**Product:** pneumatic rodless linear cylinder that also carries the load, 350 mm stroke

**Who needs it and why**
- Builders of transfer, pusher and door units fit it into their machines as a complete axis.
- They want to bolt on a load, connect two air lines and run.

**Performance**
- Thrust: 420 N at 6 bar, the same both ways. Supply up to 8 bar.
- Speed: up to 2 m/s with a 2.5 kg load, stopped softly at both ends. Builders tune the stop by hand.
- Load at low speed: 925 N, square to the load face or sideways.
- Moments at low speed, one at a time: 25 N m in roll, 50 N m in pitch and yaw.

**Size and mass**
- At most 660 mm long over the whole travel; nothing may stand out beyond the ends.
- Cross-section within 100 x 100 mm.
- At most 6 kg.

**Fits to**
- Air lines: G1/4, ISO 228.
- Builders' load plates: M6 screws at 40 mm pitch, in two rows 64 mm apart.
- Builders' end brackets: four M6 screws on a 36 mm square.
- Builders add their own position switches outside, anywhere along the stroke. No wiring on the moving part.

**Environment and service**
- -10 to +80 °C, with workshop dust and chips.
- Play is taken up and grease renewed without taking the axis apart.
- Ports arrive closed against dirt.

**Volume and cost**
- 5,000 a year.
- Factory cost at most €140.

---

**What the brief fixes**

Thrust sets the bore. At 6 bar a 25 mm piston gives 0.6 × 491 = 295 N, too little. A 32 mm piston gives 0.6 × 804 = 482 N, which leaves 62 N for all friction above the 420 N asked. At 8 bar the same piston pushes with 643 N, and I size the load path for that.

The length limit shows why a rodless cylinder is asked for: with a rod out, stroke and rod alone would take 700 mm. The force must leave the bore sideways.

**Slot or magnets**

A magnetic coupling through a closed tube needs no slot. But stopping from 2 m/s in 20 mm means 100 m/s², so 2.5 kg of load and about 1 kg of carriage pull on the coupling with 350 N on average, and with more at the peak. If it slips, load and piston part company. I choose a slotted barrel with a solid yoke, and accept two sealing bands.

The length adds up as 350 mm stroke, 164 mm piston, two 17.5 mm cushion seats and two 25.5 mm caps: 600 mm.

**Keeping the load off the piston**

The yoke's neck is 3.2 mm thick and 76 mm long. A roll moment of 25 N m on it gives 25,000 / (76 × 3.2² / 6) = 193 MPa, above the roughly 170 MPa proof stress of 6063-T6. So the load gets its own rail beside the barrel, and the piston gives thrust only. Two drive blocks on the piston's carrier hold a tongue of the carriage between them. The tongue is free to shift crosswise, so the piston and the guide do not fight.

A recirculating-ball guide would run more easily, but a ground steel rail and its blocks would take a large share of €140. I use a prism guide: an extruded rail 67 mm wide with 45° bevels, and four moulded acetal slides in the carriage. Under 925 N square to the load face two slides carry 925 / √2 = 654 N each. The smaller bevels offer about 1,100 mm², so the pressure is 0.6 MPa. A roll of 25 N m loads two slides with 25,000 / (2 × 18.4) = 680 N each, much the same. A sideways load acts at the load face, 21.5 mm above the rail's mid-height, so it also rolls the carriage: one slide then carries 654 + 925 × 21.5 / (2 × 18.4) = 1,194 N, or 1.1 MPa, since it bears on a smaller bevel.

The price is friction. With a coefficient of 0.1 to 0.15, the square load's 1,308 N of normal force takes 130 to 200 N from the thrust, and the sideways load's 2,390 N takes 240 to 360 N.

**Barrel and bands**

The barrel is a 6063-T6 extrusion. It is pressed with the slot still closed, then slotted to 4 mm and broached to 32 H9. Pressure tries to open it like a split ring. At the root of the lower dovetail, where the wall is 6.7 mm, 8 bar gives about 490 N mm per mm of length: 490 × 6 / 6.7² = 65 MPa, plus about 4 MPa of tension.

A stainless band, 6.8 × 0.25 mm, seals the slot from inside. Its back is ground to the bore's curve, so the piston seals meet one unbroken face. A 16 × 0.15 mm band outside keeps dirt out, held by magnet strips. Acetal guides on the yoke part the bands by about 6 mm each, on 80 mm bends. The inner band then sees 190,000 × 0.25 / 160 = 297 MPa; a 20 mm bend would give four times that.

The inner band is drawn with 60 N, or 44 MPa. Cooling from 20 to -10 °C releases about 37 MPa, because aluminium shrinks more than steel, so the band stays taut.

**Piston and drive**

Body, yoke and carrier are one extrusion, with windows milled for the bands. Moulded acetal rings at both ends run in the bore. The tongue is driven 43 mm from the bore axis, so 643 N tips the piston. The rings, 133 mm apart between centres, take 643 × 43 / 133 = 208 N each.

The drive blocks are pressure die-cast. Each is held by two M6 screws in slots, so that it can be set against the tongue without play. At 14.5 N m the two screws clamp with about 24 kN, and friction alone holds several times the thrust. But each screw has 10.4 mm of thread in the carrier, good for about 124 mm² × 98 MPa = 12 kN, which is all used up; a lower torque must be set before release.

**Soft stops**

Over about the last 20 mm a 10 mm tube enters a lip seal in the piston's nose. The trapped air leaves past a hand-set brass needle. With 2.5 kg of load and 1.25 kg of moving parts, 7.5 J over 20 mm is 375 N. Adding 420 N of thrust and dividing by 725 mm² gives a mean of 11 bar; with the 643 N of an 8 bar supply it is 14 bar. External shock absorbers would take more energy, but add cost and length. A rubber bumper takes the last contact.

**Caps and mounting**

The builders' 36 mm square is also where the cap must be bolted to the barrel. So each cap screw carries an M6 thread in its own head. One gravity die-cast A356 cap serves both ends, which saves a die. Four 10.5 mm bosses stand metal to metal on the barrel. The 1.4 mm plastic flange of the cushion tube lies in the 1.5 mm gap and takes none of the screw force.

**Carriage, dirt and switches**

The rail is 548.4 mm long, so a 350 mm stroke leaves 198.4 mm for the carriage and its end covers. The carriage is 185 mm and each cover 5 mm. It is an extrusion whose long leg is milled back to the tongue. Eight set screws press a steel strip on the slides to take up play, and a grease nipple sits in each flank. Felts and rubber wipers clean the rail; scrapers and side lips clean the barrel's top.

Over the slide channels the load face is 12.5 mm thick. Threads right through it would let long screws press on the slides, and chips would get in through unused holes. So the ten M6 holes are blind, with 8 mm of thread. The tap's run-out and the drill's point take 2.4 mm more, and 2.1 mm of wall stays. The 8 mm offer about 95 mm² in shear, so at 98 MPa one screw holds 9 kN, ten times the 925 N load. Tightening asks more: 10 N m pulls about 8.3 kN, so a torque limit for builders has yet to be fixed. Builders' screws may reach 8 mm into the face.

Two bar magnets in the piston work switches through the aluminium wall. Dovetails on two free sides of the barrel hold the switches. A third dovetail carries the rail, clamped by nine M4 screws.

**Making and buying**

At 5,000 a year extrusion dies and moulds pay. Barrel, rails, piston and carriage are extruded, and so are the piston's slide shoes and side wipers. The other plastic pieces are moulded, the band clamps and the support strip stamped, the bands laser-cut, and the lip seals pressed in rubber. Needles and their retainers are turned. O-rings, magnets, nipples and standard screws are bought. There are no cables; two G1/4 ports take the hoses.

**Assembly and service**

The piston is built up first and enters the barrel with the inner band threaded through it. The cushion tubes follow, the band is drawn and clamped, and the caps go on. Then come the outer band, scrapers, rail, carriage and drive blocks, and last the port plugs. For service, the set screws are seated at 1.5 N m from the middle outward, then backed off a quarter to half a turn.

**Check against the brief**

The model below doesn't have the rolling guide that full thrust under full load would call for; its release waits for more thrust, for the buyer's answer on it, for the costing and for the tests listed.

- Thrust 420 N at 6 bar: 482 N before friction; missed even without the 925 N load. The off-centre drive presses the slides, over two thirds of their length, with 2 × √2 × (26,000 + 18,000) / 122 = 1,020 N, and the piston's rings with 2 × 420 × 43 / 133 = 270 N. At 0.1 to 0.15 that takes 129 to 194 N, more than the 62 N to spare. A larger bore must make it up; seal friction is to be tested. Missed by more under the 925 N load: at best 482 − 130 = 352 N is left, and with the load sideways as little as 482 − 360 = 122 N, before the seals and the off-centre drive take their share. Question to the buyer: is the full thrust needed with the full load on? If so, a rolling guide must replace the slides, and its price has to be worked out against the €140.
- 8 bar supply: barrel stress about 70 MPa, and about 122 MPa at the cushion's mean of 14 bar. The cushion's peak is higher, and must stay below 8 × 170 / 70 = 19 bar, where the barrel reaches its proof stress; that, and how far the slot opens, is to be tested. Fatigue from these pulses has to be worked out, and the wall thickened if it falls short.
- 350 mm stroke: met.
- 2.5 kg at 2 m/s: to be tested, with the cushion's peak pressure.
- 925 N: up to 1.1 MPa on the slides; wear, and the thrust left after the guide's friction, to be tested.
- Moments: to be tested. Thrust uses part of the rating: the tongue is driven 62 mm from the load face and 43 mm off its middle, so 420 N gives 26 N m one way and 18 N m the other.
- Length: met, 600 mm once the port plugs are out; the carriage stays inside the ends.
- Section: met, 88 × 90 mm.
- Mass: met, 5.3 kg.
- Ports and end brackets: met. Load plate: met, with 8 mm of thread.
- Switches: room provided; switching to be tested.
- -10 to +80 °C and dirt: to be tested.
- Play and grease from outside: met.
- Closed ports: met, with a pull-out plug in each.
- €140: not costed. The plain guide, the shared cap and the extrusions serve it.

Weak spots still open: the set screws must not be overtightened, or the carriage section yields. The torque at which it does must be found, and the flanks thickened if 1.5 N m comes near it. The piston tips by an estimated 0.3 mm at its carrier's ends, so the end scrapers are left to float.

design.py (build123d, millimetres) builds the pieces and their assembly, and ends with product, the parts list, where each made piece names the folder of its shop programs. Its other words: bodies: what moves as one, the first standing still; joins: how the copies of a body hold; joints: a tree, each at 0 in the pose drawn; holds_by: the pair that keeps a setting, or hand, or load; loose: taken away before the rest moves; stops: copies that meet at the end of a range; order: each copy with the way it comes from, and how far; show: about six seconds of the product at work; stands: false if it is held, hung or bolted down; mounted: what a wall, door or bench holds; bends: pressed aside as the other moves; carries: the load of its use; yearly: how many are made in a year; spec: the ratings, loads, sizes and flows of such a product; drives: what moves each axis; tools: tool points with their payload; tolerances: datums, sizes and fits that matter, by piece. Part 1 of 2:

FILE: design.py
"""Pneumatic rodless cylinder, 32 bore x 350 stroke, with a bolt-on plain-bearing guide.

Sections are drawn about the bore axis: y across (the guide lies at -y), z toward the slot.
Round pieces and end pieces are built along their own Z, which points out of the cylinder.
"""
from math import radians, sqrt, tan

from build123d import *


# Cylinder
BORE, STROKE, LENGTH = 32, 350, 600
POSITION = 14  # of the carriage, from mid-stroke
CAP, CAP_L, CAP_R, CAP_EDGE, CAP_GRID = 52, 25.5, 6, 1.5, 36
BOSS_D, BOSS_H = 10.5, 1.5  # each cap stands on the barrel with four bosses, metal on metal
BARREL_L = LENGTH - 2 * (CAP_L + BOSS_H)
BARREL_END = BARREL_L / 2
CAP_SEAT = BARREL_END + BOSS_H

# Shop standards
DIE_R = 0.4  # least corner of an extrusion
DRAFT, FINE_DRAFT, CORE_DRAFT, SHUT_OFF = 1, 0.6, 2.5, 3
PITCH = {2.5: 0.45, 3: 0.5, 4: 0.7, 5: 0.8, 6: 1}  # ISO metric coarse
CLEAR = {2.5: 2.9, 3: 3.4, 4: 4.5, 5: 5.5, 6: 6.6}  # ISO 273 medium
WARM_PLAY = 1.4  # what a long plastic piece needs to grow at 80 C, with its tolerance
POINT, SINK = 140, 0.3  # carbide drills; the countersink on a thread

# Barrel; its bore is plain round, and sized to H9
VALLEY, LOBE_R = 22, 5.5
BARREL_TOP = CAP_GRID / 2 + LOBE_R
DOVE_FACE, DOVE_W, DOVE_ANGLE = 26, 18, 50
LABEL_W, LABEL_DEPTH = 12, 1
SLOT_W, SLOT_OUTER_W, SLOT_LEDGE = 4, 5.8, 18.4
LAND_W, GUTTER_W, GUTTER_FLOOR, GUTTER_UNDERCUT = 16.4, 2.35, 21, 1.4
PASSAGE_D, PASSAGE_AT = 4, (10.5, -18)  # for the version with both ports at one end
STRIP_W, STRIP_ROOT_W, STRIP_H, STRIP_Y = 2.4, 3.2, 2, 5.5  # magnet strips, in dovetails
BARREL_THREAD, BORE_LEAD, BORE_STOCK = 17, 0.8, 0.3
SEAT_W, SEAT_L, SEAT_Z, SEAT_R = 6.5, 11.5, 18.2, 1.6  # milled seats of the inner band's saddles

# Bands and their clamps
OUTER_W, OUTER_T, OUTER_L = 16, 0.15, BARREL_L - 2
INNER_W, INNER_T = 6.8, 0.25  # its back is ground to the bore's curve and out to feather edges, so that the seals meet one unbroken face
INNER_Z = sqrt(BORE**2 - INNER_W**2) / 2  # its flat underside is a chord of the bore
TAIL, TAIL_TAPER, TAIL_TIP, DRAW_HOLE = 16, 4, 4.4, 2  # its ends pass the flanges, to be held and drawn by; they stay in the caps' pockets
INNER_L = 2 * (CAP_SEAT + TAIL)
BAND_SET = 2  # a band has holes at its left end, and at its right end slots to draw it straight
LAND_Z = BARREL_TOP - OUTER_T
BAND_R, BAND_LIFTED, BAND_SEATED = 80, 32, 66  # the bands' bends, and their places from the piston's middle
HOOD_L, HOOD_W, HOOD_TOP, HOOD_BEVEL = 16.5, 21.2, 30, 2.5
HOOD_WALL, HOOD_BARB, HOOD_BARB_L, HOOD_BARB_Z = 1, 0.75, 6, GUTTER_FLOOR + 0.7
INNER_SCREW_X, OUTER_SCREW_X, CLAMP_THREAD = BARREL_END - 5, BARREL_END - 8.5, 6.1
NUT_L, NUT_W, NUT_T, CLAMP_L, CLAMP_W, CLAMP_T, CLAMP_R = 7.6, 6.4, 3, 13, 17.6, 2.5, 1.5
SADDLE_L, SADDLE_W, SADDLE_T, SADDLE_R, SADDLE_HOLE, INNER_SCREW_L = 9, 6.2, 1.5, 1, 3.2, 8
CLAMP_SINK_D = 5.6  # ISO 10642 M2.5
STRIP_L = 2 * (OUTER_SCREW_X - 2)

# Cushion tube
FLANGE_T, EYE_D, EYE_HOLE = BOSS_H - 0.1, 13.2, BOSS_D + 0.3  # the flange lies round the cap's bosses, and takes none of the screws' force
TAIL_WAY_W, TAIL_WAY_H, TAIL_WAY_Z = INNER_W + 0.6, 1.3, 15.3
PLUG_D, PLUG_L, PLUG_HOLLOW, PLUG_FLOOR = 31.9, 14.6, 23.6, 3.5
PLUG_RING, PLUG_GROOVE_D, PLUG_GROOVE_AT, PLUG_GROOVE_W = (27, 2.5), 28, 10.1, 3.2
TUBE_D, TUBE_BORE, TUBE_L = 10, 6, 25
PILOT_D, PILOT_L = 13, 3
INNER_RING, OUTER_RING, FACE_GROOVE_W, FACE_GROOVE_DEPTH = (14, 1.5), (25, 1.5), 2.1, 1.1
BLEED_R, BLEED_D = 10.5, 1.6
NUT_FLOOR, PLUG_RIBS = 11.1, 6
BUMPER_D, BUMPER_HOLE, BUMPER_HUB, BUMPER_NOTCH = 29, 9.4, 14, 3

# End cap
PORT_D, PORT_PITCH, PORT_DRILL, PORT_THREAD = 13.16, 1.337, 11.8, 12  # G1/4, ISO 228
PORT_Z, PORT_OFFSET, PORT_SPOT_D, PORT_SPOT, PORT_END = 14.5, 5.5, 19, 24.5, 1.5  # spot face and depth
CAP_FLOOR, CAP_HUB_R, CAP_POCKET, CAP_POCKET_W = 4, 14.8, 21.6, 20
SCREW_HEAD_D, SCREW_HEAD_L, SCREW_BORE = 11.5, 5, 12  # cap screws
SLEEVE_D, SLEEVE_L, SLEEVE_CONE, SLEEVE_BORE = 8, 14, 2.3, 8.5  # slim under the head, to leave the port its wall
SCREW_KEY, SCREW_SOCKET, MOUNT_THREAD = 6.1, 4, 15
SCREW_SEAT = CAP_L - SCREW_HEAD_L
SCREW_L, SCREW_THREAD, SCREW_BLANK_D = 37, 17, 6 - 0.65 * PITCH[6]
CAP_STOCK, PORT_CORE_D, PORT_CORE_L = 1.2, PORT_DRILL - 2.4, 16  # as cast

# Cushion needle; distances are from the cap's middle or down from the needle's top
NEEDLE_Z, NEEDLE_OFFSET, NEEDLE_TOP = 5.5, 4.5, 24.8
NEEDLE_BORE, NEEDLE_BORE_END, NEEDLE_THREAD_END, NEEDLE_SEAT, NEEDLE_SEAT_D = 5, 17.5, 10.9, 8, 2
NEEDLE_M, NEEDLE_PITCH, NEEDLE_LIFT, NEEDLE_CONE = 4, 0.5, 1.5, 15
NEEDLE_HEAD_D, NEEDLE_HEAD_L, NEEDLE_THREAD, NEEDLE_STEM_D, NEEDLE_TIP_D = 4.9, 5.3, (6.8, 11.8), 2.6, 1
NEEDLE_RING, NEEDLE_GROOVE_D, NEEDLE_GROOVE_AT, NEEDLE_GROOVE_W = (3, 1), 3.35, 3.8, 1.4
NEEDLE_SLOT_W, NEEDLE_SLOT_DEPTH, NEEDLE_NECK_D, NEEDLE_STUB_D, NEEDLE_STUB_L = 1, 1.2, 3.2, 3.3, 2.3
RETAINER_D, RETAINER_PRESS, RETAINER_BORE, RETAINER_L, RETAINER_AT, RETAINER_LEAD = 6, 0.03, 3.6, 2.3, 23.5, 0.3  # keeps the needle in
BLEED_X = sqrt(BLEED_R**2 - NEEDLE_OFFSET**2)

# Shipping plug
BUNG_D, BUNG_T, BUNG_L = 22, 1, 8
BUNG_GRIP_D = PORT_DRILL + 0.2  # bites on the thread's crests
LOOP_W, LOOP_REACH, LOOP_BAR, LOOP_T, BEAD_W, BEAD_H = 12, 27, 2.4, 1.6, 3, 2.4
LOOP_TURN = (20, 153)  # right and left, from upright

# Piston
BODY_D, BODY_FLAT, BODY_END, VOID_D = 30.6, 15, 60, 18
WAY_W, WAY_ROOF, WINDOW_AT, WINDOW_R = 9.4, 12, 38, 4.5  # the inner band's way
NECK_PLAY = 0.4
CARRIER_W, CARRIER_TOP, CARRIER_UNDER, CARRIER_END, CARRIER_GRID = 36, 38, 24.5, 73, (90, 27)
CHANNEL_W, CHANNEL_FLOOR = 17, 27.4
SHOE_W, SHOE_FLOOR, SHOE_CATCH, SHOE_BARB, SHOE_LEG, SHOE_T = 9, 10.5, 11, 0.3, 0.7, 1.2
SIDE_W, SIDE_ROOT_W, SIDE_DEPTH, SIDE_PRESS = 2.2, 3.8, 2.2, 0.5  # side wipers
MAGNET_W, MAGNET_T, MAGNET_L, MAGNET_X, MAGNET_PLAY = 8, 5, 28, 47, 0.2  # its poles point along the bore, so that switches close on all three dovetails
MAGNET_SLOT_W, MAGNET_SLOT_T = MAGNET_W + MAGNET_PLAY, MAGNET_T + MAGNET_PLAY
SCRAPER_T, CATCH_D, CATCH_X, CATCH_Z, ARM_T, ARM_H, ARM_BARB = 3, 4, 63, 34, 1.3, 2, 0.6
ARM_Z = CATCH_Z - ARM_H / 2
SCRAPER_FLOAT = 0.8  # room under the drive block's tip, so that the scraper gives way when the piston pitches
DIMPLE, DIMPLE_DEPTH, DIMPLE_GRID, DIMPLE_Z = 3, 1.2, 24, 30.5  # in the scraper's face
SHOE_TIP = SHOE_CATCH - 1.5
SHOE_L, SIDE_L = 2 * BODY_END - WARM_PLAY, 2 * CARRIER_END - WARM_PLAY

# Band guide; distances are from the piston's middle
GUIDE_TIP, GUIDE_BACK, GUIDE_NOSE = 21, WINDOW_AT + 0.25, 46
GUIDE_WEB, GUIDE_W, GUIDE_T, GUIDE_SKIN, GUIDE_GAP = 3, 10, 2.1, 1.8, 0.05
PEG_X, PEG_D, PEG_H, PEG_HOLE, PEG_DEPTH = 26, 3.8, 0.6, 4, 1

# Support ring and its seals
NOSE = 82  # from the piston's middle
RING_L = NOSE - BODY_END
RING_D, RING_LAND, RING_WALL, RING_WEB, RING_NOSE_D = 31.7, 13.5, 2.4, 3, 29.5
SPIGOT_L, SPIGOT_D = 20, VOID_D - 0.2
SEAL_FLOOR_D, SEAL_GROOVE_W, SEAL_W, SEAL_PRESS, LIP_T, LIP_EDGE = 23, 5.8, 5, 0.5, 1.1, 0.5
MOUTH_D, MOUTH_L, CUSHION_GROOVE_D, CUSHION_GROOVE_W = 15.2, 2, 19, 5.2
CUSHION_SEAL_D, CUSHION_SEAL_W, BYPASS_W, BYPASS_DEPTH, BYPASSES = 17.6, 4.4, 2.5, 1.4, 6
SOCKET_D, SOCKET_L = 12.5, TUBE_L + 2.5
BUMPER_FACE = CAP_SEAT - STROKE / 2 - NOSE  # from the cap
BUMPER_T = BUMPER_FACE - FLANGE_T - PLUG_L

# Rail
RAIL_TOP, RAIL_W, RAIL_BEVEL, RAIL_LAND, RAIL_UNDER = 48, 67, 7, 1, 34.5
RAIL_MID = RAIL_TOP - RAIL_BEVEL - RAIL_LAND / 2
RAIL_END, RAIL_LEAD = CAP_SEAT - 0.3, 0.7  # the caps locate it lengthwise
CLAMPING_L, JAW_RELIEF = BARREL_L - 2, (25.2, 13.5)  # both clear the flanges' eyes
JAW_Y, JAW_BACK, RAIL_NECK = 23.8, 18, 10
CLAMPING_BACK, CLAMPING_GAP, HEEL_W, HEEL_GROOVE_W, HEEL_DEPTH = 17, 0.8, 1.6, 2, 1.8
RAIL_SCREWS, RAIL_PITCH, RAIL_SCREW_Y, RAIL_THREAD = 9, 60, 29.5, 9.5

# Carriage
CARRIAGE_L, FACE, FACE_W, CARRIAGE_BACK, FLANK, FLANK_BEVEL = 185, 62, 84, 27.5, 47, 6
AXIS_Z = FACE_W / 2
LOAD_PITCH, LOAD_ROWS, LOAD_HOLES, LOAD_THREAD = 40, 64, 5, 8  # blind, to keep screws and chips off the slides
TONGUE_W, TONGUE_T, TONGUE_END, TONGUE_R = 44, 8, 18, 3.5
PROFILE_BACK, PROFILE_HALF, PROFILE_PLAY, LIP_Z = 35, 9, 0.05, 24.5  # bearing channels
LEDGE_Z, LEDGE_W, KEYWAY_TOP, KEYWAY_DEPTH = 25.8, 1, 28.4, 1  # keyways that hold the slide profiles, with room to adjust them
KEY_H, KEY_T, PROFILE_TOE, PROFILE_LEAD = 0.8, 1.2, 0.5, (2, 0.6)
PROFILE_L, PROFILE_FOOT, PROFILE_WALL, PROFILE_CELLS, PROFILE_RIB = CARRIAGE_L - WARM_PLAY, 5, 2.6, 22, 2.2
BEVEL_Y, BEVEL_Z = (RAIL_BEVEL + RAIL_LAND) / 2, (RAIL_W - RAIL_BEVEL) / 2  # the middle of a bevel, from the rail's middle
PROFILE_H = (PROFILE_BACK - BEVEL_Z) * sqrt(2) - PROFILE_PLAY
PROFILE_EDGE = (PROFILE_H - PROFILE_FOOT) / 2 + KEY_H / sqrt(2)  # the height of its widest line, on the key's side
TOE_EDGE = (PROFILE_H - PROFILE_FOOT - PROFILE_TOE) / 2  # and on the side that meets its partner
BACKING_T, BACKING_W, BACKING_L = 3, 2 * PROFILE_HALF - 0.6, CARRIAGE_L - 0.6  # support strip
ADJUST_PITCH, ADJUST_ROWS, ADJUST_L = 49, 12, 8
NIPPLE_D, NIPPLE_HEAD_D, NIPPLE_HEAD_L, NIPPLE_SEAT_D, NIPPLE_SEAT, GREASE_HOLE = 5, 6.5, 1.6, 7, 1.8, 4  # shank and grease way
COVER_T, COVER_SKIN, COVER_FRONT, COVER_BACK, COVER_GAP = 5, 2.2, 61.5, 29, 1.8
PANEL_W, PANEL_L, PANEL_Y = 6, 59, 57  # sunk in the cover's face, between its screws
COVER_SCREW_Y, COVER_SCREW_GRID, COVER_SCREW_L, COVER_THREAD = 55.5, 70, 10, 6.4
COVER_CORES = [(-59, 39.5, 2.2), (-49, 37.9, 5), (-33.2, 38.1, 4.8)]  # y, z and diameter
FELT_T, FELT_W, FELT_END, WIPER_T, WIPER_ROOT, WIPER_LIP, WIPE = 2, 4.3, 33.5, 1, 0.5, 1.3, 0.4
BLOCK_L, BLOCK_H, BLOCK_FLAT, BLOCK_TIP, BLOCK_TAPER, BLOCK_R = 52, 10, 31, 2.5, 3, 2
BLOCK_SEAT_D, BLOCK_SEAT, BLOCK_SLOT, BLOCK_WALL = 14, 4, 0.8, 3
BLOCK_SCREW_X, BLOCK_SCREW_L, BLOCK_STOCK = (CARRIER_GRID[0] - TONGUE_W) / 2, 16, 0.7
RAIL_WASHER, BLOCK_WASHER = (4.3, 9, 0.8), (6.4, 12, 1.6)  # ISO 7089


def spaced(count, pitch):
    return [(k - (count - 1) / 2) * pitch for k in range(count)]


SIDES = (1, -1)
CAP_SCREWS = [(y, z) for y in spaced(2, CAP_GRID) for z in spaced(2, CAP_GRID)]
INNER_SCREWS = [(s * INNER_SCREW_X, 0) for s in SIDES]
OUTER_SCREWS = [(s * OUTER_SCREW_X, y) for s in SIDES for y in spaced(2, 2 * STRIP_Y)]
CARRIER_HOLES = [(s * CARRIER_GRID[0] / 2, y) for s in SIDES for y in spaced(2, CARRIER_GRID[1])]
RAIL_HOLES = [(x, -RAIL_SCREW_Y) for x in spaced(RAIL_SCREWS, RAIL_PITCH)]
LOAD_GRID = [(x, z) for z in spaced(2, LOAD_ROWS) for x in spaced(LOAD_HOLES, LOAD_PITCH)]
ADJUST_GRID = [(x, y - RAIL_MID) for y in spaced(2, ADJUST_ROWS) for x in spaced(4, ADJUST_PITCH)]
COVER_SCREWS = [(-COVER_SCREW_Y, z) for z in spaced(2, COVER_SCREW_GRID)]
DRAW_HOLES = [(s * (INNER_L / 2 - 1.5 * DRAW_HOLE), 0) for s in SIDES]
INNER_RISE = WAY_ROOF - GUIDE_T - GUIDE_GAP - INNER_T - INNER_Z
OUTER_RISE = CHANNEL_FLOOR + GUIDE_T + GUIDE_GAP - LAND_Z
ON_BASE, ON_TOP = (Align.CENTER, Align.MIN), (Align.CENTER, Align.MAX)


# Shared features


def slope(angle):
    return tan(radians(angle))


def mirrored(points, x=1, y=1):
    """A symmetric outline from its one half."""
    return [*points, *[(x * a, y * b) for a, b in reversed(points)]]


def corners(sketch):
    """The vertices of a sketch at which its outline has a kink."""
    ends = [(e.position_at(t), e.tangent_at(t)) for e in sketch.edges() for t in (0, 1)]
    ways = lambda v: [way for at, way in ends if (at - v.center()).length < 1e-5]
    return [v for v in sketch.vertices() if abs(ways(v)[0].dot(ways(v)[1])) < 0.99]


def turned(points):
    """A solid of revolution about Z from (radius, z) points."""
    with BuildPart() as p:
        with BuildSketch(Plane.XZ):
            Polygon(*points, align=None)
        revolve(axis=Axis.Z)
    return p.part


def cored(d, depth, draft=CORE_DRAFT, r=0):
    """A core pin down from z = 0, with radius r at its tip."""
    with BuildPart() as p:
        add(turned([(0, 0), (d / 2, 0), (d / 2 - depth * slope(draft), -depth), (0, -depth)]))
        if r:
            fillet(p.faces().sort_by(Axis.Z)[0].edges(), r)
    return p.part


def drilled(d, depth):
    """A blind hole down from z = 0, with the drill's point."""
    return turned([(0, 0), (d / 2, 0), (d / 2, -depth), (0, -depth - d / 2 / slope(POINT / 2))])


def tapped(d, depth, sink=SINK, blind=True):
    """A coarse thread down from z = 0, with its countersink; a blind one is drilled 1.5 pitches deeper."""
    core, run_out = (d - PITCH[d]) / 2, depth + 1.5 * PITCH[d]
    mouth = [(d / 2 + sink, 0), (d / 2, -sink)] if sink else [(d / 2, 0)]
    end = [(core, -depth), (core, -run_out), (0, -run_out - core / slope(POINT / 2))] if blind else [(0, -depth)]
    return turned([(0, 0), *mouth, (d / 2, -depth), *end])


def outward(side, x, about=Axis.Z):
    """The place of an end piece at x from the middle: its X is across, its Y toward the slot."""
    turn = Location((0, 0, 0), about.direction, 0 if side > 0 else 180)
    return turn * Plane.YZ.offset(x).location


def beside(offset, z, at):
    """The place of the port or the needle in the cap, at that distance from the cap's middle."""
    return Plane((-at, offset, z), x_dir=(0, 0, 1), z_dir=(-1, 0, 0)).location


def dovetail_z(y):
    """Half the dovetail's width at y from the axis."""
    return DOVE_W / 2 - (DOVE_FACE - y) / slope(DOVE_ANGLE)


def rail_edge(gap, end):
    """One half of the line that runs gap outside the rail's top and bevels, from y = -end up to the top."""
    knee = gap * slope(22.5)
    apex, under = RAIL_W / 2 + gap, RAIL_MID - RAIL_LAND / 2 - knee
    return [(-end, apex - under + end), (-under, apex), (-RAIL_TOP + RAIL_BEVEL - knee, apex), (-RAIL_TOP - gap, RAIL_W / 2 - RAIL_BEVEL + knee)]


def rail_head(gap, end=FELT_END):
    return mirrored(rail_edge(gap, end), y=-1)


def round_rail(inner, outer):
    """The outline of a felt or wiper that lies between two such lines."""
    return rail_head(outer) + rail_head(inner)[::-1]


# Barrel, bands and clamps


def lobed_square():
    """What barrel and cushion tube flange have in common."""
    with BuildSketch() as s:
        RectangleRounded(2 * VALLEY, 2 * VALLEY, LOBE_R)
        with Locations(*CAP_SCREWS):
            Circle(LOBE_R)
    return s.sketch


def strip_section():
    return mirrored([(STRIP_ROOT_W / 2, -STRIP_H), (STRIP_W / 2, 0)], x=-1)


def barrel_section(stock=0.0):
    """As extruded: a web still shuts the slot, and stock lies in the bore."""
    gutter = LAND_W / 2 + GUTTER_W
    top = [(CAP_GRID / 2, CAP_GRID / 2), (CAP_GRID / 2, BARREL_TOP), (gutter, BARREL_TOP), (gutter + GUTTER_UNDERCUT, GUTTER_FLOOR), (LAND_W / 2, GUTTER_FLOOR), (LAND_W / 2, LAND_Z)]
    dovetail = [(VALLEY, -dovetail_z(VALLEY)), (DOVE_FACE, -DOVE_W / 2), (DOVE_FACE, -LABEL_W / 2), (DOVE_FACE - LABEL_DEPTH, -LABEL_W / 2)]
    with BuildSketch() as s:
        add(lobed_square())
        with Locations((0, GUTTER_FLOOR)):
            Rectangle(CAP_GRID, CAP, align=ON_BASE, mode=Mode.SUBTRACT)
        Polygon(*mirrored(top, x=-1), align=None)
        with PolarLocations(0, 3, 180, 270):
            Polygon(*mirrored(dovetail, y=-1), align=None)
        with Locations((0, SLOT_LEDGE)):
            Rectangle(SLOT_OUTER_W, CAP, align=ON_BASE, mode=Mode.SUBTRACT)
        with Locations((STRIP_Y, LAND_Z), (-STRIP_Y, LAND_Z)):
            Polygon(*strip_section(), align=None, mode=Mode.SUBTRACT)
        fillet(corners(s.sketch_local), DIE_R)
        Circle(BORE / 2 - stock, mode=Mode.SUBTRACT)
        with Locations(*CAP_SCREWS):
            Circle((6 - PITCH[6]) / 2, mode=Mode.SUBTRACT)
        with Locations(*mirrored([PASSAGE_AT], x=-1)):
            Circle(PASSAGE_D / 2, mode=Mode.SUBTRACT)
    return s.sketch


def make_barrel():
    with BuildPart() as p:
        with BuildSketch(Plane.YZ):
            add(barrel_section())
        extrude(amount=BARREL_END, both=True)
        Box(BARREL_L, SLOT_W, CAP, align=(Align.CENTER, *ON_BASE), mode=Mode.SUBTRACT)
        with BuildSketch(Plane.XY.offset(SEAT_Z)):
            with PolarLocations(BARREL_END, 2):
                RectangleRounded(2 * SEAT_L, SEAT_W, SEAT_R)
        extrude(amount=BARREL_TOP - SEAT_Z, mode=Mode.SUBTRACT)
        with Locations(*[outward(side, BARREL_END) for side in SIDES]):
            add(cored(BORE + 2 * BORE_LEAD, 2 * BORE_LEAD, 45), mode=Mode.SUBTRACT)
            with Locations(*CAP_SCREWS):
                add(tapped(6, BARREL_THREAD, blind=False), mode=Mode.SUBTRACT)
        with Locations(*[(x, y, LAND_Z) for x, y in OUTER_SCREWS]):
            add(tapped(2.5, CLAMP_THREAD, sink=0), mode=Mode.SUBTRACT)
    return p.part


def band_path(length, rise):
    """The middle line of a band, which the piston's guides hold off its seat by rise."""
    hump = mirrored([(-BAND_SEATED, 0), (-BAND_LIFTED, rise)], x=-1)
    return [(-length / 2, 0), *[(POSITION + x, z) for x, z in hump], (length / 2, 0)]


def band(section, length, rise, holes, screw):
    with BuildPart() as p:
        with BuildLine(Plane.XZ) as path:
            FilletPolyline(*band_path(length, rise), radius=BAND_R)
        with BuildSketch(Plane.YZ.offset(-length / 2)):
            add(section)
        sweep(path=path.wire())
        with BuildSketch():
            with Locations(*[at for at in holes if at[0] < 0]):
                Circle(CLEAR[screw] / 2)
            with Locations(*[at for at in holes if at[0] > 0]):
                SlotCenterToCenter(BAND_SET, CLEAR[screw])
        extrude(amount=1, both=True, mode=Mode.SUBTRACT)
    return p.part


def make_inner_band():
    """Its tails are cut off only where a cap is fitted with its port toward the slot."""
    end, edge = INNER_L / 2, INNER_W / 2 + 0.1
    with BuildSketch() as section:
        Rectangle(BORE, INNER_T)
        with Locations((0, -INNER_Z - INNER_T / 2)):
            Circle(BORE / 2, mode=Mode.INTERSECT)
    with BuildPart() as p:
        add(band(section.sketch, INNER_L, INNER_RISE, INNER_SCREWS, 3))
        with BuildSketch():
            Polygon((end - TAIL_TAPER, edge), (end, TAIL_TIP / 2), (end, edge), align=None)
            mirror(about=Plane.XZ)
            mirror(about=Plane.YZ)
            with Locations(*DRAW_HOLES):
                Circle(DRAW_HOLE / 2)
        extrude(amount=1, both=True, mode=Mode.SUBTRACT)
    return p.part


def make_outer_band():
    with BuildSketch() as section:
        Rectangle(OUTER_W, OUTER_T)
    return band(section.sketch, OUTER_L, OUTER_RISE, OUTER_SCREWS, 2.5)


def make_inner_band_clamp():
    with BuildPart() as p:
        with BuildSketch():
            RectangleRounded(NUT_L, NUT_W, CLAMP_R)
        extrude(amount=NUT_T)
        Hole(3 / 2)
    return p.part


def make_clamp_saddle():
    """Bridges the slot under the inner clamp screw's head."""
    with BuildPart() as p:
        with BuildSketch():
            RectangleRounded(SADDLE_L, SADDLE_W, SADDLE_R)
        extrude(amount=SADDLE_T)
        Hole(SADDLE_HOLE / 2)
    return p.part


def make_outer_band_clamp():
    with BuildPart() as p:
        with BuildSketch():
            RectangleRounded(CLAMP_L, CLAMP_W, CLAMP_R)
        extrude(amount=CLAMP_T)
        with Locations((0, STRIP_Y, CLAMP_T), (0, -STRIP_Y, CLAMP_T)):
            CounterSinkHole(CLEAR[2.5] / 2, CLAMP_SINK_D / 2, counter_sink_angle=90)
    return p.part


def hood_room():
    """The room for the clamp, and the way for the band and its land under both end walls."""
    with BuildPart() as p:
        with BuildSketch(Plane.XY.offset(GUTTER_FLOOR)):
            RectangleRounded(HOOD_L - 2 * HOOD_WALL, HOOD_W - 2 * HOOD_WALL, 0.5)
        extrude(amount=HOOD_TOP - HOOD_WALL - GUTTER_FLOOR, taper=FINE_DRAFT)
        with BuildSketch(Plane.YZ):
            add(hood_gable(HOOD_WALL))
        extrude(amount=HOOD_L, both=True, mode=Mode.INTERSECT)
        with BuildSketch(Plane.XY.offset(GUTTER_FLOOR)):
            Rectangle(HOOD_L + 4, LAND_W + 1.2)
        extrude(amount=BARREL_TOP + 0.5 - GUTTER_FLOOR, taper=SHUT_OFF)
    return p.part


def hood_gable(inset):
    """The roof with its two bevels."""
    top, eave = HOOD_TOP - inset, HOOD_W / 2 - HOOD_BEVEL - inset * slope(22.5)
    with BuildSketch() as s:
        Polygon(*mirrored([(eave + top, 0), (eave, top)], x=-1), align=None)
    return s.sketch


def make_clamp_cover():
    """Stands in the barrel's gutters, and a barb on each side hooks under their lips; its end walls straddle the clamp."""
    side, tip = HOOD_W / 2, HOOD_W / 2 + HOOD_BARB
    with BuildPart() as p:
        with BuildSketch(Plane.XY.offset(HOOD_BARB_Z)) as plan:
            RectangleRounded(HOOD_L, HOOD_W, 0.8)
        extrude(amount=HOOD_TOP - HOOD_BARB_Z, taper=FINE_DRAFT)
        chamfer(p.faces().sort_by(Axis.Z)[-1].edges(), 0.5)
        extrude(plan.sketch, GUTTER_FLOOR - HOOD_BARB_Z, taper=FINE_DRAFT)
        with BuildSketch(Plane.YZ):
            add(hood_gable(0))
        extrude(amount=HOOD_L, both=True, mode=Mode.INTERSECT)
        with BuildSketch(Plane.YZ):
            Polygon(*mirrored([(side + 0.1, GUTTER_FLOOR), (tip, HOOD_BARB_Z), (side - 0.1, BARREL_TOP - 0.3)], x=-1), align=None)
        extrude(amount=HOOD_BARB_L / 2, both=True)
        add(hood_room(), mode=Mode.SUBTRACT)
    return p.part


# Ends


def plug_groove():
    """Its floor has a flat under the band, so that the O-ring is squeezed alike all round."""
    with BuildPart() as p:
        with BuildSketch(Plane.XY.offset(-FLANGE_T - PLUG_GROOVE_AT)):
            Circle(BORE / 2 + 1)
            Circle(PLUG_GROOVE_D / 2, mode=Mode.SUBTRACT)
            with Locations((0, INNER_Z - (BORE - PLUG_GROOVE_D) / 2)):
                Rectangle(INNER_W + 2, 1, align=ON_BASE)
        extrude(amount=-PLUG_GROOVE_W)
    return p.part


def nut_pocket(height=5):
    with BuildPart() as p:
        with BuildSketch(Plane.XZ.offset(-NUT_FLOOR)):
            with Locations((0, INNER_SCREW_X - CAP_SEAT)):
                RectangleRounded(NUT_W + 0.2, NUT_L + 0.4, 1)
        extrude(amount=-height, taper=-DRAFT)
    return p.part


def tail_way():
    """The window in the flange that the inner band's tail passes, and that centres the band under the slot."""
    with BuildPart() as p:
        with BuildSketch(Plane.XY.offset(-FLANGE_T)):
            with Locations((0, TAIL_WAY_Z)):
                RectangleRounded(TAIL_WAY_W, TAIL_WAY_H, 0.3, align=ON_BASE)
        extrude(amount=FLANGE_T, taper=-SHUT_OFF)
    return p.part


def tube_bore():
    tip = -BUMPER_FACE - TUBE_L
    return turned([(0, PILOT_L), (TUBE_BORE / 2 + (PILOT_L - tip) * slope(FINE_DRAFT), PILOT_L), (TUBE_BORE / 2, tip), (0, tip)])


def make_cushion_tube():
    """The flange's back, at z = 0, lies on the cap; plug and tube point into the bore."""
    rim, tip = -FLANGE_T - PLUG_L, -BUMPER_FACE - TUBE_L
    radius = lambda z: TUBE_D / 2 + (z + BUMPER_FACE + TUBE_L / 2) * slope(FINE_DRAFT)
    pilot = PILOT_D / 2 - 0.1
    with BuildPart() as p:
        with BuildSketch() as flange:
            add(lobed_square())
            with Locations(*CAP_SCREWS):
                Circle(EYE_D / 2)
            with Locations((0, HOOD_TOP - HOOD_WALL)):
                RectangleRounded(HOOD_W - 2 * HOOD_WALL, HOOD_TOP / 2, 2, align=ON_TOP)  # fills the gap between clamp cover and cap
            fillet(corners(flange.sketch_local), 0.5)
            with Locations(*CAP_SCREWS):
                Circle(EYE_HOLE / 2, mode=Mode.SUBTRACT)
        extrude(amount=-FLANGE_T)
        with BuildSketch(Plane.XY.offset(-FLANGE_T)):  # plug, with a flat under the band
            Circle(PLUG_D / 2)
            with Locations((0, INNER_Z - 0.05)):
                Rectangle(BORE, 2, align=ON_BASE, mode=Mode.SUBTRACT)
        extrude(amount=-PLUG_L, taper=DRAFT)
        chamfer(p.faces().sort_by(Axis.Z)[0].edges(), 0.4)
        with BuildSketch(Plane.XY.offset(rim)):
            Circle(PLUG_HOLLOW / 2)
            with Locations((0, NUT_FLOOR - 1.5)):
                Rectangle(BORE, 2, align=ON_BASE, mode=Mode.SUBTRACT)
        extrude(amount=-rim - PLUG_FLOOR, taper=DRAFT, mode=Mode.SUBTRACT)
        with BuildSketch(Plane.XY.offset(-PLUG_FLOOR)):  # ribs under the bumper
            with PolarLocations((PLUG_HOLLOW + TUBE_D) / 4, PLUG_RIBS, 180 / PLUG_RIBS):
                Rectangle((PLUG_HOLLOW - TUBE_D) / 2 + 0.8, 1.8)
        extrude(amount=rim + PLUG_FLOOR, taper=FINE_DRAFT)
        add([plug_groove(), nut_pocket(), tail_way()], mode=Mode.SUBTRACT)
        add(turned([(0, -1), (radius(-1), -1), (radius(tip + 2), tip + 2), (TUBE_BORE / 2 + 0.6, tip), (0, tip)]))
        add(turned([(0, 0), (pilot, 0), (pilot - 0.03, PILOT_L - 0.5), (pilot - 0.5, PILOT_L), (0, PILOT_L)]))
        add(tube_bore(), mode=Mode.SUBTRACT)
        with BuildSketch():  # two O-ring grooves, and between them the ring channel that feeds the needle
            for middle, width in ((sum(OUTER_RING) / 2, FACE_GROOVE_W), (BLEED_R, BLEED_D + 0.1), (sum(INNER_RING) / 2, FACE_GROOVE_W)):
                Circle(middle + width / 2)
                Circle(middle - width / 2, mode=Mode.SUBTRACT)
        extrude(amount=-FACE_GROOVE_DEPTH, mode=Mode.SUBTRACT)
        with PolarLocations(BLEED_R, 2):
            add(cored(BLEED_D, PLUG_FLOOR, DRAFT), mode=Mode.SUBTRACT)
    return p.part


def bumper_outline():
    """Its notches let the air that starts a stroke out from under the piston's nose, and the cushion's air in to the needle."""
    with BuildSketch() as s:
        Circle(BUMPER_D / 2)
        with PolarLocations((BUMPER_HUB + BUMPER_D) / 2, PLUG_RIBS):
            SlotOverall(BUMPER_D, BUMPER_NOTCH, mode=Mode.SUBTRACT)
    return s.sketch


def make_bumper():
    with BuildPart() as p:
        extrude(bumper_outline(), BUMPER_T)
        Hole(BUMPER_HOLE / 2)
    return p.part


def port_core():
    return beside(-PORT_OFFSET, PORT_Z, CAP / 2) * cored(PORT_CORE_D, PORT_CORE_L, 3, 2)


def cap_casting():
    """The casting, cored for its air chamber, screws and port; stock lies on the seal face, the bosses and the end face."""
    face, grown, roof = Plane.XY.offset(-CAP_STOCK), CAP_STOCK * slope(DRAFT), CAP_L - CAP_FLOOR
    inset = CAP_L * slope(DRAFT) + CAP_EDGE + 0.1
    with BuildPart() as p:
        with BuildSketch(face):
            RectangleRounded(CAP + 2 * grown, CAP + 2 * grown, CAP_R + grown)
        extrude(amount=CAP_L + CAP_STOCK, taper=DRAFT)
        fillet(p.faces().sort_by(Axis.Z)[-1].edges(), CAP_EDGE)
        with BuildSketch(Plane.XY.offset(CAP_L)):
            RectangleRounded(CAP - 2 * inset, CAP - 2 * inset, CAP_R - inset)
        extrude(amount=CAP_STOCK, taper=4 * CORE_DRAFT)
        with BuildSketch(face) as cores:
            with PolarLocations(CAP_POCKET / 2, 3, -90, 270):
                Rectangle(CAP_POCKET, CAP_POCKET_W)
            Rectangle(CAP_POCKET_W, CAP_POCKET_W, mode=Mode.SUBTRACT)
            Circle(CAP_HUB_R, mode=Mode.SUBTRACT)
            fillet(corners(cores.sketch_local), 2.5)
            Circle(PILOT_D / 2 - 1)
        extrude(amount=roof + CAP_STOCK, taper=CORE_DRAFT, mode=Mode.SUBTRACT)
        fillet(p.edges().filter_by_position(Axis.Z, roof - 0.1, roof + 0.1), 1.4)
        with Locations(*[(x, y, -CAP_STOCK) for x, y in CAP_SCREWS]):
            add(cored(BOSS_D + 2 * CAP_STOCK, BOSS_H, 4 * CORE_DRAFT))
        with Locations(*[(x, y, CAP_L + CAP_STOCK) for x, y in CAP_SCREWS]):
            add(cored(SLEEVE_BORE - 1.5 * CAP_STOCK, SCREW_HEAD_L + SLEEVE_L, r=2), mode=Mode.SUBTRACT)
        add(port_core(), mode=Mode.SUBTRACT)
    return p.part


def needle_way():
    """From the cap's side, at z = 0: the retainer's seat, the O-ring's bore with its lead-in, the thread and the needle's seat."""
    seat, bore, drill = RETAINER_D / 2, NEEDLE_BORE / 2, RETAINER_D / 2 - 0.1
    core, ledge = (NEEDLE_M - NEEDLE_PITCH) / 2, RETAINER_AT - 0.5
    steps = [(0, CAP / 2), (seat + SINK, CAP / 2), (seat, CAP / 2 - SINK), (seat, RETAINER_AT), (drill, RETAINER_AT), (drill, ledge), (bore, ledge - (drill - bore) / slope(59)),
             (bore, NEEDLE_BORE_END), (NEEDLE_M / 2, NEEDLE_BORE_END), (NEEDLE_M / 2, NEEDLE_THREAD_END), (core, NEEDLE_THREAD_END), (core, NEEDLE_SEAT), (0, NEEDLE_SEAT)]
    return turned([(r, at - CAP / 2) for r, at in steps])


def make_end_cap():
    """The seal face is z = 0, and four bosses stand out of it; port and needle lie on the -X side."""
    with BuildPart() as p:
        add(cap_casting())
        split(bisect_by=Plane.XY)
        split(bisect_by=Plane.XY.offset(CAP_L), keep=Keep.BOTTOM)
        with Locations(*CAP_SCREWS):
            Cylinder(BOSS_D / 2, BOSS_H, align=(Align.CENTER, *ON_TOP))
        with Locations(Rot(180, 0, 0)):
            add(turned([(0, 0), (PILOT_D / 2 + SINK, 0), (PILOT_D / 2, -SINK), (PILOT_D / 2, -PILOT_L - 1), (0, -PILOT_L - 1)]), mode=Mode.SUBTRACT)
            with Locations((-BLEED_X, -NEEDLE_OFFSET)):
                add(drilled(NEEDLE_SEAT_D, NEEDLE_Z), mode=Mode.SUBTRACT)
        with Locations(*[(x, y, CAP_L) for x, y in CAP_SCREWS]):
            CounterBoreHole(CLEAR[6] / 2, SCREW_BORE / 2, SCREW_HEAD_L)
            add(drilled(SLEEVE_BORE, SCREW_HEAD_L + SLEEVE_L + SLEEVE_CONE), mode=Mode.SUBTRACT)
        with Locations(beside(-PORT_OFFSET, PORT_Z, PORT_SPOT)):
            port = [(0, 2), (PORT_SPOT_D / 2, 2), (PORT_SPOT_D / 2, 0), (PORT_D / 2 + SINK, 0), (PORT_D / 2, -SINK), (PORT_D / 2, -PORT_THREAD), (0, -PORT_THREAD)]
            add([turned(port), drilled(PORT_DRILL, PORT_SPOT - PORT_END)], mode=Mode.SUBTRACT)
        with Locations(beside(NEEDLE_OFFSET, NEEDLE_Z, CAP / 2)):
            add([needle_way(), drilled(NEEDLE_SEAT_D, CAP / 2 - PORT_END)], mode=Mode.SUBTRACT)
    return p.part


def screw_body():
    """The cap screw's outline from the plain shank to the top; the head bears on z = 0."""
    r, sleeve = SCREW_HEAD_D / 2, SLEEVE_D / 2
    return [(SCREW_BLANK_D / 2, -SLEEVE_L - SLEEVE_CONE), (sleeve, -SLEEVE_L), (sleeve, -0.2), (sleeve + 0.2, 0), (r - 0.2, 0), (r, 0.2),
            (r, SCREW_HEAD_L - 0.4), (r - 0.4, SCREW_HEAD_L), (0, SCREW_HEAD_L)]


def make_cap_screw():
    """Its head and sleeve carry the M6 mounting thread of the end face."""
    run_out = SCREW_THREAD - SCREW_L
    with BuildPart() as p:
        with BuildSketch(Plane.XZ):
            Polygon((0, -SCREW_L), (2.4, -SCREW_L), (3, 0.6 - SCREW_L), (3, run_out), (SCREW_BLANK_D / 2, run_out), *screw_body(), align=None)
        revolve(axis=Axis.Z)
        with BuildSketch(Plane.XY.offset(SCREW_HEAD_L)):
            RegularPolygon(SCREW_KEY / 2, 6, major_radius=False)
        extrude(amount=-SCREW_SOCKET, mode=Mode.SUBTRACT)
        with Locations((0, 0, SCREW_HEAD_L)):
            add(tapped(6, MOUNT_THREAD, sink=0), mode=Mode.SUBTRACT)
    return p.part


def needle_outline():
    """From the tip to the top, at z = 0, without the stub, the O-ring's groove and the thread's relief."""
    shut = NEEDLE_SEAT + NEEDLE_LIFT - NEEDLE_TOP
    cone = lambda d: (d / 2, shut + (d - NEEDLE_SEAT_D) / 2 / slope(NEEDLE_CONE))
    head, thread, end = NEEDLE_HEAD_D / 2, NEEDLE_M / 2, -NEEDLE_THREAD[1]
    return [cone(NEEDLE_TIP_D), cone(NEEDLE_STEM_D), (NEEDLE_STEM_D / 2, end), (thread - 0.4, end), (thread, end + 0.4), (thread, -NEEDLE_HEAD_L),
            (head - 0.2, -NEEDLE_HEAD_L), (head, 0.2 - NEEDLE_HEAD_L), (head, 0)]


def needle_grooves():
    """Diameter, upper end and width of the thread's relief, the O-ring's groove and the slotted stub."""
    return [(NEEDLE_NECK_D, -NEEDLE_HEAD_L, NEEDLE_THREAD[0] - NEEDLE_HEAD_L), (NEEDLE_GROOVE_D, NEEDLE_GROOVE_W / 2 - NEEDLE_GROOVE_AT, NEEDLE_GROOVE_W),
            (NEEDLE_STUB_D, 0, NEEDLE_STUB_L)]


def make_cushion_needle():
    outline = needle_outline()
    with BuildPart() as p:
        with BuildSketch(Plane.XZ):
            Polygon((0, outline[0][1]), *outline, (0, 0), align=None)
            for d, top, width in needle_grooves():
                with Locations((d / 2, top)):
                    Rectangle(2, width, align=(Align.MIN, Align.MAX), mode=Mode.SUBTRACT)
        revolve(axis=Axis.Z)
        Box(2 * NEEDLE_HEAD_D, NEEDLE_SLOT_W, 2 * NEEDLE_SLOT_DEPTH, mode=Mode.SUBTRACT)
    return p.part


def make_needle_retainer():
    """Pressed in over the needle's stub; the needle's head stops on its face at z = 0."""
    with BuildPart() as p:
        Cylinder((RETAINER_D + RETAINER_PRESS) / 2, RETAINER_L, align=(Align.CENTER, *ON_BASE))
        chamfer(p.faces().sort_by(Axis.Z)[0].edges(), RETAINER_LEAD)
        Hole(RETAINER_BORE / 2)
    return p.part


def bung_cup():
    r = BUNG_GRIP_D / 2 - BUNG_T
    return turned([(0, BUNG_T), (r, BUNG_T), (r - 0.1, -4.5), (r - 0.6, BUNG_T - BUNG_L), (0, BUNG_T - BUNG_L)])


def make_shipping_plug():
    """The flange lies on z = 0; the pull loop points to +X."""
    r, rim = BUNG_GRIP_D / 2, BUNG_D / 2
    with BuildPart() as p:
        with BuildSketch():
            with Locations((LOOP_REACH / 2, 0)):
                RectangleRounded(LOOP_REACH - 0.4, LOOP_W - 0.2, LOOP_BAR)
                RectangleRounded(LOOP_REACH - 2 * LOOP_BAR, LOOP_W - 2 * LOOP_BAR, 0.6, mode=Mode.SUBTRACT)
            Circle(rim - 0.6, mode=Mode.SUBTRACT)
        extrude(amount=LOOP_T)
        with BuildSketch():  # the bead that the fingers take
            with Locations((LOOP_REACH - BEAD_W / 2, 0)):
                RectangleRounded(BEAD_W, LOOP_W, LOOP_BAR / 2)
        extrude(amount=BEAD_H, taper=DRAFT)
        fillet(p.faces().sort_by(Axis.Z)[-1].edges(), BEAD_H - LOOP_T - 0.05)
        add(turned([(0, BUNG_T), (rim - 1.2, BUNG_T), (rim - 1.1, 2 * BUNG_T), (rim - 0.1, 2 * BUNG_T), (rim, 0), (r + 0.1, 0),
                    (r - 0.04, -5), (r - 0.8, -BUNG_L), (0, -BUNG_L)]))
        add(bung_cup(), mode=Mode.SUBTRACT)
    return p.part


# Piston


def piston_section():
    neck, upper, step = SLOT_W / 2 - NECK_PLAY, SLOT_OUTER_W / 2 - NECK_PLAY, SLOT_LEDGE + NECK_PLAY
    yoke = [(neck, 0), (neck, step), (upper, step + 1), (upper, CARRIER_UNDER), (CARRIER_W / 2, CARRIER_UNDER), (CARRIER_W / 2, CARRIER_TOP),
            (CHANNEL_W / 2, CARRIER_TOP), (CHANNEL_W / 2, CHANNEL_FLOOR)]
    shoe = [(BORE, SHOE_W / 2), (SHOE_CATCH, SHOE_W / 2), (SHOE_CATCH, SHOE_W / 2 + 1.2), (SHOE_TIP, SHOE_W / 2 + 1.2), (SHOE_TIP, SHOE_W / 2 - 0.3), (SHOE_FLOOR, SHOE_W / 4)]
    with BuildSketch() as s:
        Circle(BODY_D / 2)
        with Locations((0, BODY_FLAT)):
            Rectangle(BORE, 1, align=ON_BASE, mode=Mode.SUBTRACT)
        Polygon(*mirrored(yoke, x=-1), align=None)
        with PolarLocations(0, 2):
            Polygon(*mirrored(shoe, y=-1), align=None, mode=Mode.SUBTRACT)
        with Locations(*[(y, CARRIER_UNDER) for y in spaced(2, CARRIER_GRID[1])]):
            Polygon(*mirrored([(SIDE_W / 2, 0), (SIDE_ROOT_W / 2, SIDE_DEPTH)], x=-1), align=None, mode=Mode.SUBTRACT)
        Circle(VOID_D / 2, mode=Mode.SUBTRACT)
        Rectangle(WAY_W, WAY_ROOF, align=ON_BASE, mode=Mode.SUBTRACT)
        fillet(corners(s.sketch_local), DIE_R)
    return s.sketch


def make_piston():
    """Body, yoke and carrier in one; both bands pass through the windows at its ends, and touch none of it."""
    with BuildPart() as p:
        with BuildSketch(Plane.YZ):
            add(piston_section())
        extrude(amount=CARRIER_END, both=True)
        for width, floor in ((CHANNEL_W, SLOT_LEDGE), (WAY_W, 0)):
            with BuildSketch(Plane.XY.offset(floor)):
                with PolarLocations(WINDOW_AT + CARRIER_END / 2, 2):
                    RectangleRounded(CARRIER_END, width, WINDOW_R)
            extrude(amount=CARRIER_TOP, mode=Mode.SUBTRACT)
        with PolarLocations(BODY_END, 2):
            Box(CARRIER_END, CARRIER_W, BORE, align=(Align.MIN, Align.CENTER, Align.CENTER), mode=Mode.SUBTRACT)
        with Locations(*[(x, y, CARRIER_TOP) for x, y in CARRIER_HOLES]):
            add(tapped(6, CARRIER_TOP - CARRIER_UNDER, blind=False), mode=Mode.SUBTRACT)
        with Locations(*[(s * PEG_X, 0, CHANNEL_FLOOR) for s in SIDES]):
            add(cored(PEG_HOLE, PEG_DEPTH, 0), mode=Mode.SUBTRACT)
        with BuildSketch(Plane.XZ):
            with GridLocations(2 * MAGNET_X, 1, 2, 1):
                Rectangle(MAGNET_SLOT_W, MAGNET_SLOT_T)
            with Locations(*[(s * CATCH_X, CATCH_Z) for s in SIDES]):
                Circle(CATCH_D / 2)
        extrude(amount=CARRIER_W, both=True, mode=Mode.SUBTRACT)
    return p.part


def guide_runner(root, rise):
    """One jaw of the band guide, seen from the side: it lies on the yoke at root, and its back has the band's bend."""
    way = 1 if rise > 0 else -1
    crest = root + way * GUIDE_T
    nose = crest - rise * (GUIDE_NOSE - BAND_LIFTED) / (BAND_SEATED - BAND_LIFTED)
    outline = [(GUIDE_TIP, root + way * 0.4), (GUIDE_TIP, crest), (BAND_LIFTED, crest), (GUIDE_NOSE, nose), (GUIDE_NOSE, nose - way * GUIDE_SKIN),
               (GUIDE_BACK, root - way * 0.8), (GUIDE_BACK, root), (GUIDE_TIP + 1, root)]
    with BuildSketch() as s:
        Polygon(*outline[::-way], align=None)
        fillet(s.vertices().filter_by_position(Axis.X, BAND_LIFTED - 1, BAND_LIFTED + 1), BAND_R - INNER_T)
        fillet([v for v in s.vertices() if (v.X, v.Y) in (outline[1], outline[3])], 0.6)
    return s.sketch


def make_band_guide():
    """Clips over the yoke's end; Y points to the slot. The wide runner lifts the outer band. The narrow one holds the inner band down
    by the flat middle of its back, so that nothing rubs the edges that seal."""
    with BuildPart() as p:
        with BuildSketch():
            add(guide_runner(WAY_ROOF, INNER_RISE))
            Polygon((GUIDE_BACK, WAY_ROOF), (GUIDE_NOSE, WAY_ROOF + GUIDE_SKIN), (GUIDE_NOSE, CHANNEL_FLOOR - GUIDE_SKIN), (GUIDE_BACK, CHANNEL_FLOOR), align=None)
        extrude(amount=-GUIDE_WEB / 2)
        extrude(guide_runner(CHANNEL_FLOOR, OUTER_RISE), -GUIDE_W / 2, taper=FINE_DRAFT)
        mirror(about=Plane.XY)
        with BuildPart():  # the peg that snaps into the yoke, with its ramp
            with Locations((PEG_X, CHANNEL_FLOOR, 0)):
                Cylinder(PEG_D / 2, 2 * PEG_H, rotation=(90, 0, 0))
            split(bisect_by=Plane((PEG_X, CHANNEL_FLOOR - PEG_H, 0), z_dir=(PEG_H, PEG_D / 2 - 0.2, 0)))
    return p.part


def seal_groove(stock=0.0, d=BORE + 2):
    floor, end = SEAL_FLOOR_D / 2 + stock, RING_LAND + SEAL_GROOVE_W
    return turned([(floor, RING_LAND), (d / 2, RING_LAND), (d / 2, end), (floor, end)])


def ring_socket():
    """The blind bore that takes the cushion tube."""
    heel, end = RING_L - MOUTH_L - CUSHION_GROOVE_W - 0.2, RING_L - SOCKET_L
    return turned([(0, RING_L), (MOUTH_D / 2 + 0.6, RING_L), (MOUTH_D / 2, RING_L - 0.6), (MOUTH_D / 2 - 0.12, heel), (SOCKET_D / 2, heel),
                   (SOCKET_D / 2 - 0.35, end + 1), (SOCKET_D / 2 - 1.3, end), (0, end)])

def ring_moulding(stock=0.0):
    """The shoulder that bears on the piston is z = 0; stock lies on the land and in the seal's groove."""
    lean, r, spigot = slope(DRAFT), RING_D / 2, SPIGOT_D / 2
    flat = INNER_Z - 0.12
    low = flat - 0.05 + (BAND_SEATED - BODY_END) * INNER_RISE / (BAND_SEATED - BAND_LIFTED)
    land = [(r - 0.5, 0), (r + stock / 2, 1), (r + 1.5 * stock, RING_LAND)]
    nose = [(RING_NOSE_D / 2, RING_LAND), (RING_NOSE_D / 2, RING_LAND + SEAL_GROOVE_W), (RING_NOSE_D / 2 - 0.05, RING_L - 1), (RING_NOSE_D / 2 - 1, RING_L)]
    with BuildPart() as p:
        add(turned([(0, 0), *land, *nose, (0, RING_L)]))
        add(seal_groove(stock), mode=Mode.SUBTRACT)
        with BuildSketch(Plane.YZ):  # the ramp that lays the inner band back on its seat
            with BuildLine():
                Polyline((low, 0), (BORE, 0), (BORE, RING_LAND), (flat, RING_LAND))
                RadiusArc((flat, RING_LAND), (low, 0), 1.25 * BAND_R)
            make_face()
        extrude(amount=BORE, both=True, mode=Mode.SUBTRACT)
        with BuildSketch():  # four cores, with ribs between them
            Circle(r - RING_WALL)
            with Locations((0, low - RING_WALL + 0.4)):
                Rectangle(BORE, BORE, align=ON_BASE, mode=Mode.SUBTRACT)
            Circle(spigot, mode=Mode.SUBTRACT)
            with PolarLocations(0, 2, 45, 180):
                Rectangle(BORE, 1.4, mode=Mode.SUBTRACT)
        extrude(amount=RING_LAND - RING_WEB, taper=DRAFT, mode=Mode.SUBTRACT)
        tail, floor = spigot - SPIGOT_L * lean, RING_L - SOCKET_L - RING_WALL
        add(turned([(0, 0), (spigot, 0), (tail, 0.8 - SPIGOT_L), (tail - 0.8, -SPIGOT_L), (tail - RING_WALL, -SPIGOT_L), (tail - RING_WALL - 0.2, floor), (0, floor)]))
        add(ring_socket(), mode=Mode.SUBTRACT)
        with Locations((0, 0, MAGNET_X - BODY_END)):
            Box(BORE, MAGNET_SLOT_T, MAGNET_SLOT_W, mode=Mode.SUBTRACT)
    return p.part


def make_support_ring():
    with BuildPart() as p:
        add(ring_moulding())
        with Locations((0, 0, RING_L - MOUTH_L)):
            add(cored(CUSHION_GROOVE_D, CUSHION_GROOVE_W, 0), mode=Mode.SUBTRACT)
    return p.part


def make_piston_seal():
    """A U-cup with its heel on z = 0; both lips are drawn as they spread."""
    a, b, top = SEAL_FLOOR_D / 2, BORE / 2, SEAL_W
    inner, outer, middle = a - SEAL_PRESS, b + SEAL_PRESS, (a + b) / 2
    return turned([(a + 0.2, 0), (b - 0.6, 0), (outer, top - LIP_EDGE), (outer - LIP_T + 0.3, top), (outer - LIP_T, top), (middle + 0.4, 2), (middle - 0.6, 2),
                   (inner + LIP_T, top), (inner + LIP_T - 0.3, top), (inner, top - LIP_EDGE)])


def make_cushion_seal():
    """It floats in its groove. The cushion's air shuts its heel on the groove's wall and its lip on the tube;
    the air that starts the next stroke lifts it, and passes round its rim and through its notches."""
    a, b, top = TUBE_D / 2, CUSHION_SEAL_D / 2, CUSHION_SEAL_W
    inner, floor = a - SEAL_PRESS, top - BYPASS_DEPTH
    with BuildPart() as p:
        add(turned([(a + 0.4, 0), (b - 0.2, 0), (b, floor), (b - 0.2, top), (a + 1.4, top), (a + 1.2, floor - 0.6), (a + 0.9, floor - 0.6),
                    (inner + 0.9, top - 0.4), (inner + 0.6, top - 0.4), (inner, floor + 0.3)]))
        with BuildSketch(Plane.XY.offset(floor)):
            with PolarLocations(b, BYPASSES):
                Rectangle(2 * (b - a - 1), BYPASS_W)
        extrude(amount=BYPASS_DEPTH, mode=Mode.SUBTRACT)
    return p.part


def shoe_section():
    side, catch = SHOE_W / 2 - 0.1, SHOE_CATCH - 0.05
    leg = [(BORE / 2, side), (catch, side), (catch, SHOE_W / 2 + SHOE_BARB), (catch - 0.1, SHOE_W / 2 + SHOE_BARB), (SHOE_TIP + 0.3, side - 0.05), (SHOE_TIP + 0.3, side - SHOE_LEG)]
    with BuildSketch() as s:
        Polygon(*mirrored(leg, y=-1), align=None)
        Circle(RING_D / 2, mode=Mode.INTERSECT)
        add(Circle(RING_D / 2 - SHOE_T, mode=Mode.PRIVATE) & Rectangle(BORE, 2 * (side - SHOE_LEG), mode=Mode.PRIVATE), mode=Mode.SUBTRACT)
    return s.sketch


def make_slide_shoe():
    with BuildPart() as p:
        with BuildSketch(Plane.YZ):
            add(shoe_section())
        extrude(amount=SHOE_L / 2, both=True)
    return p.part


def side_wiper_section():
    """A dovetail with a lip that leans outward on the barrel, drawn as it stands free; z = 0 is the carrier's underside."""
    edge, neck, root = BARREL_TOP - SIDE_PRESS - CARRIER_UNDER, SIDE_W / 2 - 0.15, SIDE_ROOT_W / 2 - 0.35
    head = mirrored([(neck, 0.2), (root, SIDE_DEPTH - 0.5), (root - 0.25, SIDE_DEPTH - 0.1)], x=-1)
    return [*head, (-0.4, 0.1), (1.9, edge), (2.15, edge + 0.5), (0.8, 0)]


def make_side_wiper():
    with BuildPart() as p:
        with BuildSketch(Plane.YZ):
            Polygon(*side_wiper_section(), align=None)
        extrude(amount=SIDE_L / 2, both=True)
    return p.part


def make_end_scraper():
    """Its back, at x = 0, lies on the carrier's end; two barbed arms snap into the cheeks."""
    edge, gutter = BARREL_TOP + 0.1, LAND_W / 2 + GUTTER_W
    wall, catch = CHANNEL_W / 2 - 0.05, CATCH_X - CARRIER_END + sqrt(CATCH_D**2 - ARM_H**2) / 2 - 0.25
    arm = [(1, wall), (catch, wall), (catch, wall + ARM_BARB), (catch - 0.6, wall + ARM_BARB), (catch - 3, wall - 0.2), (catch - 3, wall - ARM_T), (1, wall - ARM_T)]
    with BuildPart() as p:
        with BuildSketch(Plane.XY.offset(ARM_Z)) as plan:
            Rectangle(SCRAPER_T, CARRIER_W, align=(Align.MIN, Align.CENTER))
            fillet(plan.vertices().group_by(Axis.X)[-1], 1)
        extrude(amount=CARRIER_TOP - SCRAPER_FLOAT - ARM_Z, taper=FINE_DRAFT)
        extrude(plan.sketch, VALLEY + 0.2 - ARM_Z, taper=FINE_DRAFT)
        with BuildSketch(Plane.YZ):  # the edge follows the barrel's top and its two gutters
            under = [(CARRIER_W, VALLEY), (CARRIER_W, edge), (gutter - 0.1, edge), (gutter - 0.2, VALLEY), (LAND_W / 2 + 0.6, VALLEY), (LAND_W / 2 + 0.5, edge)]
            Polygon(*mirrored([(CARRIER_W, 0), *under], x=-1), align=None)
        extrude(amount=2 * SCRAPER_T, both=True, mode=Mode.SUBTRACT)
        with BuildSketch(Plane.XY.offset(ARM_Z)):
            Polygon(*arm, align=None)
            mirror(about=Plane.XZ)
        extrude(amount=ARM_H)
        with BuildSketch(Plane.YZ.offset(SCRAPER_T)):
            with Locations(*[(y, DIMPLE_Z) for y in spaced(2, DIMPLE_GRID)]):
                RectangleRounded(DIMPLE, DIMPLE, 0.6)
        extrude(amount=-DIMPLE_DEPTH, taper=SHUT_OFF, mode=Mode.SUBTRACT)
    return p.part


# Guide


def rail_section():
    heel = RAIL_UNDER - HEEL_GROOVE_W
    clamped = [(-RAIL_UNDER, RAIL_NECK - HEEL_DEPTH), (-heel, RAIL_NECK - HEEL_DEPTH), (-heel, RAIL_NECK), (-DOVE_FACE, RAIL_NECK)]
    jaw = [(-DOVE_FACE, -DOVE_W / 2), (-JAW_Y, -dovetail_z(JAW_Y)), (-JAW_Y, -JAW_RELIEF[1]), (-JAW_RELIEF[0], -JAW_BACK), (-RAIL_UNDER, -JAW_BACK)]
    with BuildSketch() as s:
        Polygon(*rail_head(0, RAIL_UNDER)[::-1], *clamped, *jaw, align=None)
        fillet(s.vertices(), DIE_R)
        with Locations((-DOVE_FACE + 0.3, -DOVE_W / 2 + 0.6)):  # clears the dovetail's edge
            Circle(0.6, mode=Mode.SUBTRACT)
    return s.sketch


def rail_lead_in():
    """What the chamfers take off the top and the four bevels, at an end that lies on z = 0."""
    end = RAIL_UNDER - 1.5
    prism = lambda gap: mirrored([rail_edge(gap, end)[0], (-RAIL_MID, (RAIL_W + RAIL_LAND) / 2 + gap * sqrt(2)), rail_edge(gap, end)[-1]], y=-1)
    with BuildPart() as kept:
        for gap in (-RAIL_LEAD, RAIL_LEAD):
            with BuildSketch(Plane.XY.offset(-RAIL_LEAD - gap)):
                Polygon(*prism(gap), align=None)
        loft(ruled=True)
    with BuildPart() as p:
        with Locations((-end, 0)):
            Box(RAIL_TOP, FACE_W, 2 * RAIL_LEAD, align=(Align.MAX, *ON_TOP))
        add(kept.part, mode=Mode.SUBTRACT)
    return p.part


def make_guide_rail():
    with BuildPart() as p:
        with BuildSketch(Plane.YZ):
            add(rail_section())
        extrude(amount=RAIL_END, both=True)
        with Locations(*[outward(side, RAIL_END, Axis.Y) for side in SIDES]):
            add(rail_lead_in(), mode=Mode.SUBTRACT)
        with Locations(*[(x, y, RAIL_NECK) for x, y in RAIL_HOLES]):
            add(tapped(4, RAIL_THREAD), mode=Mode.SUBTRACT)
    return p.part
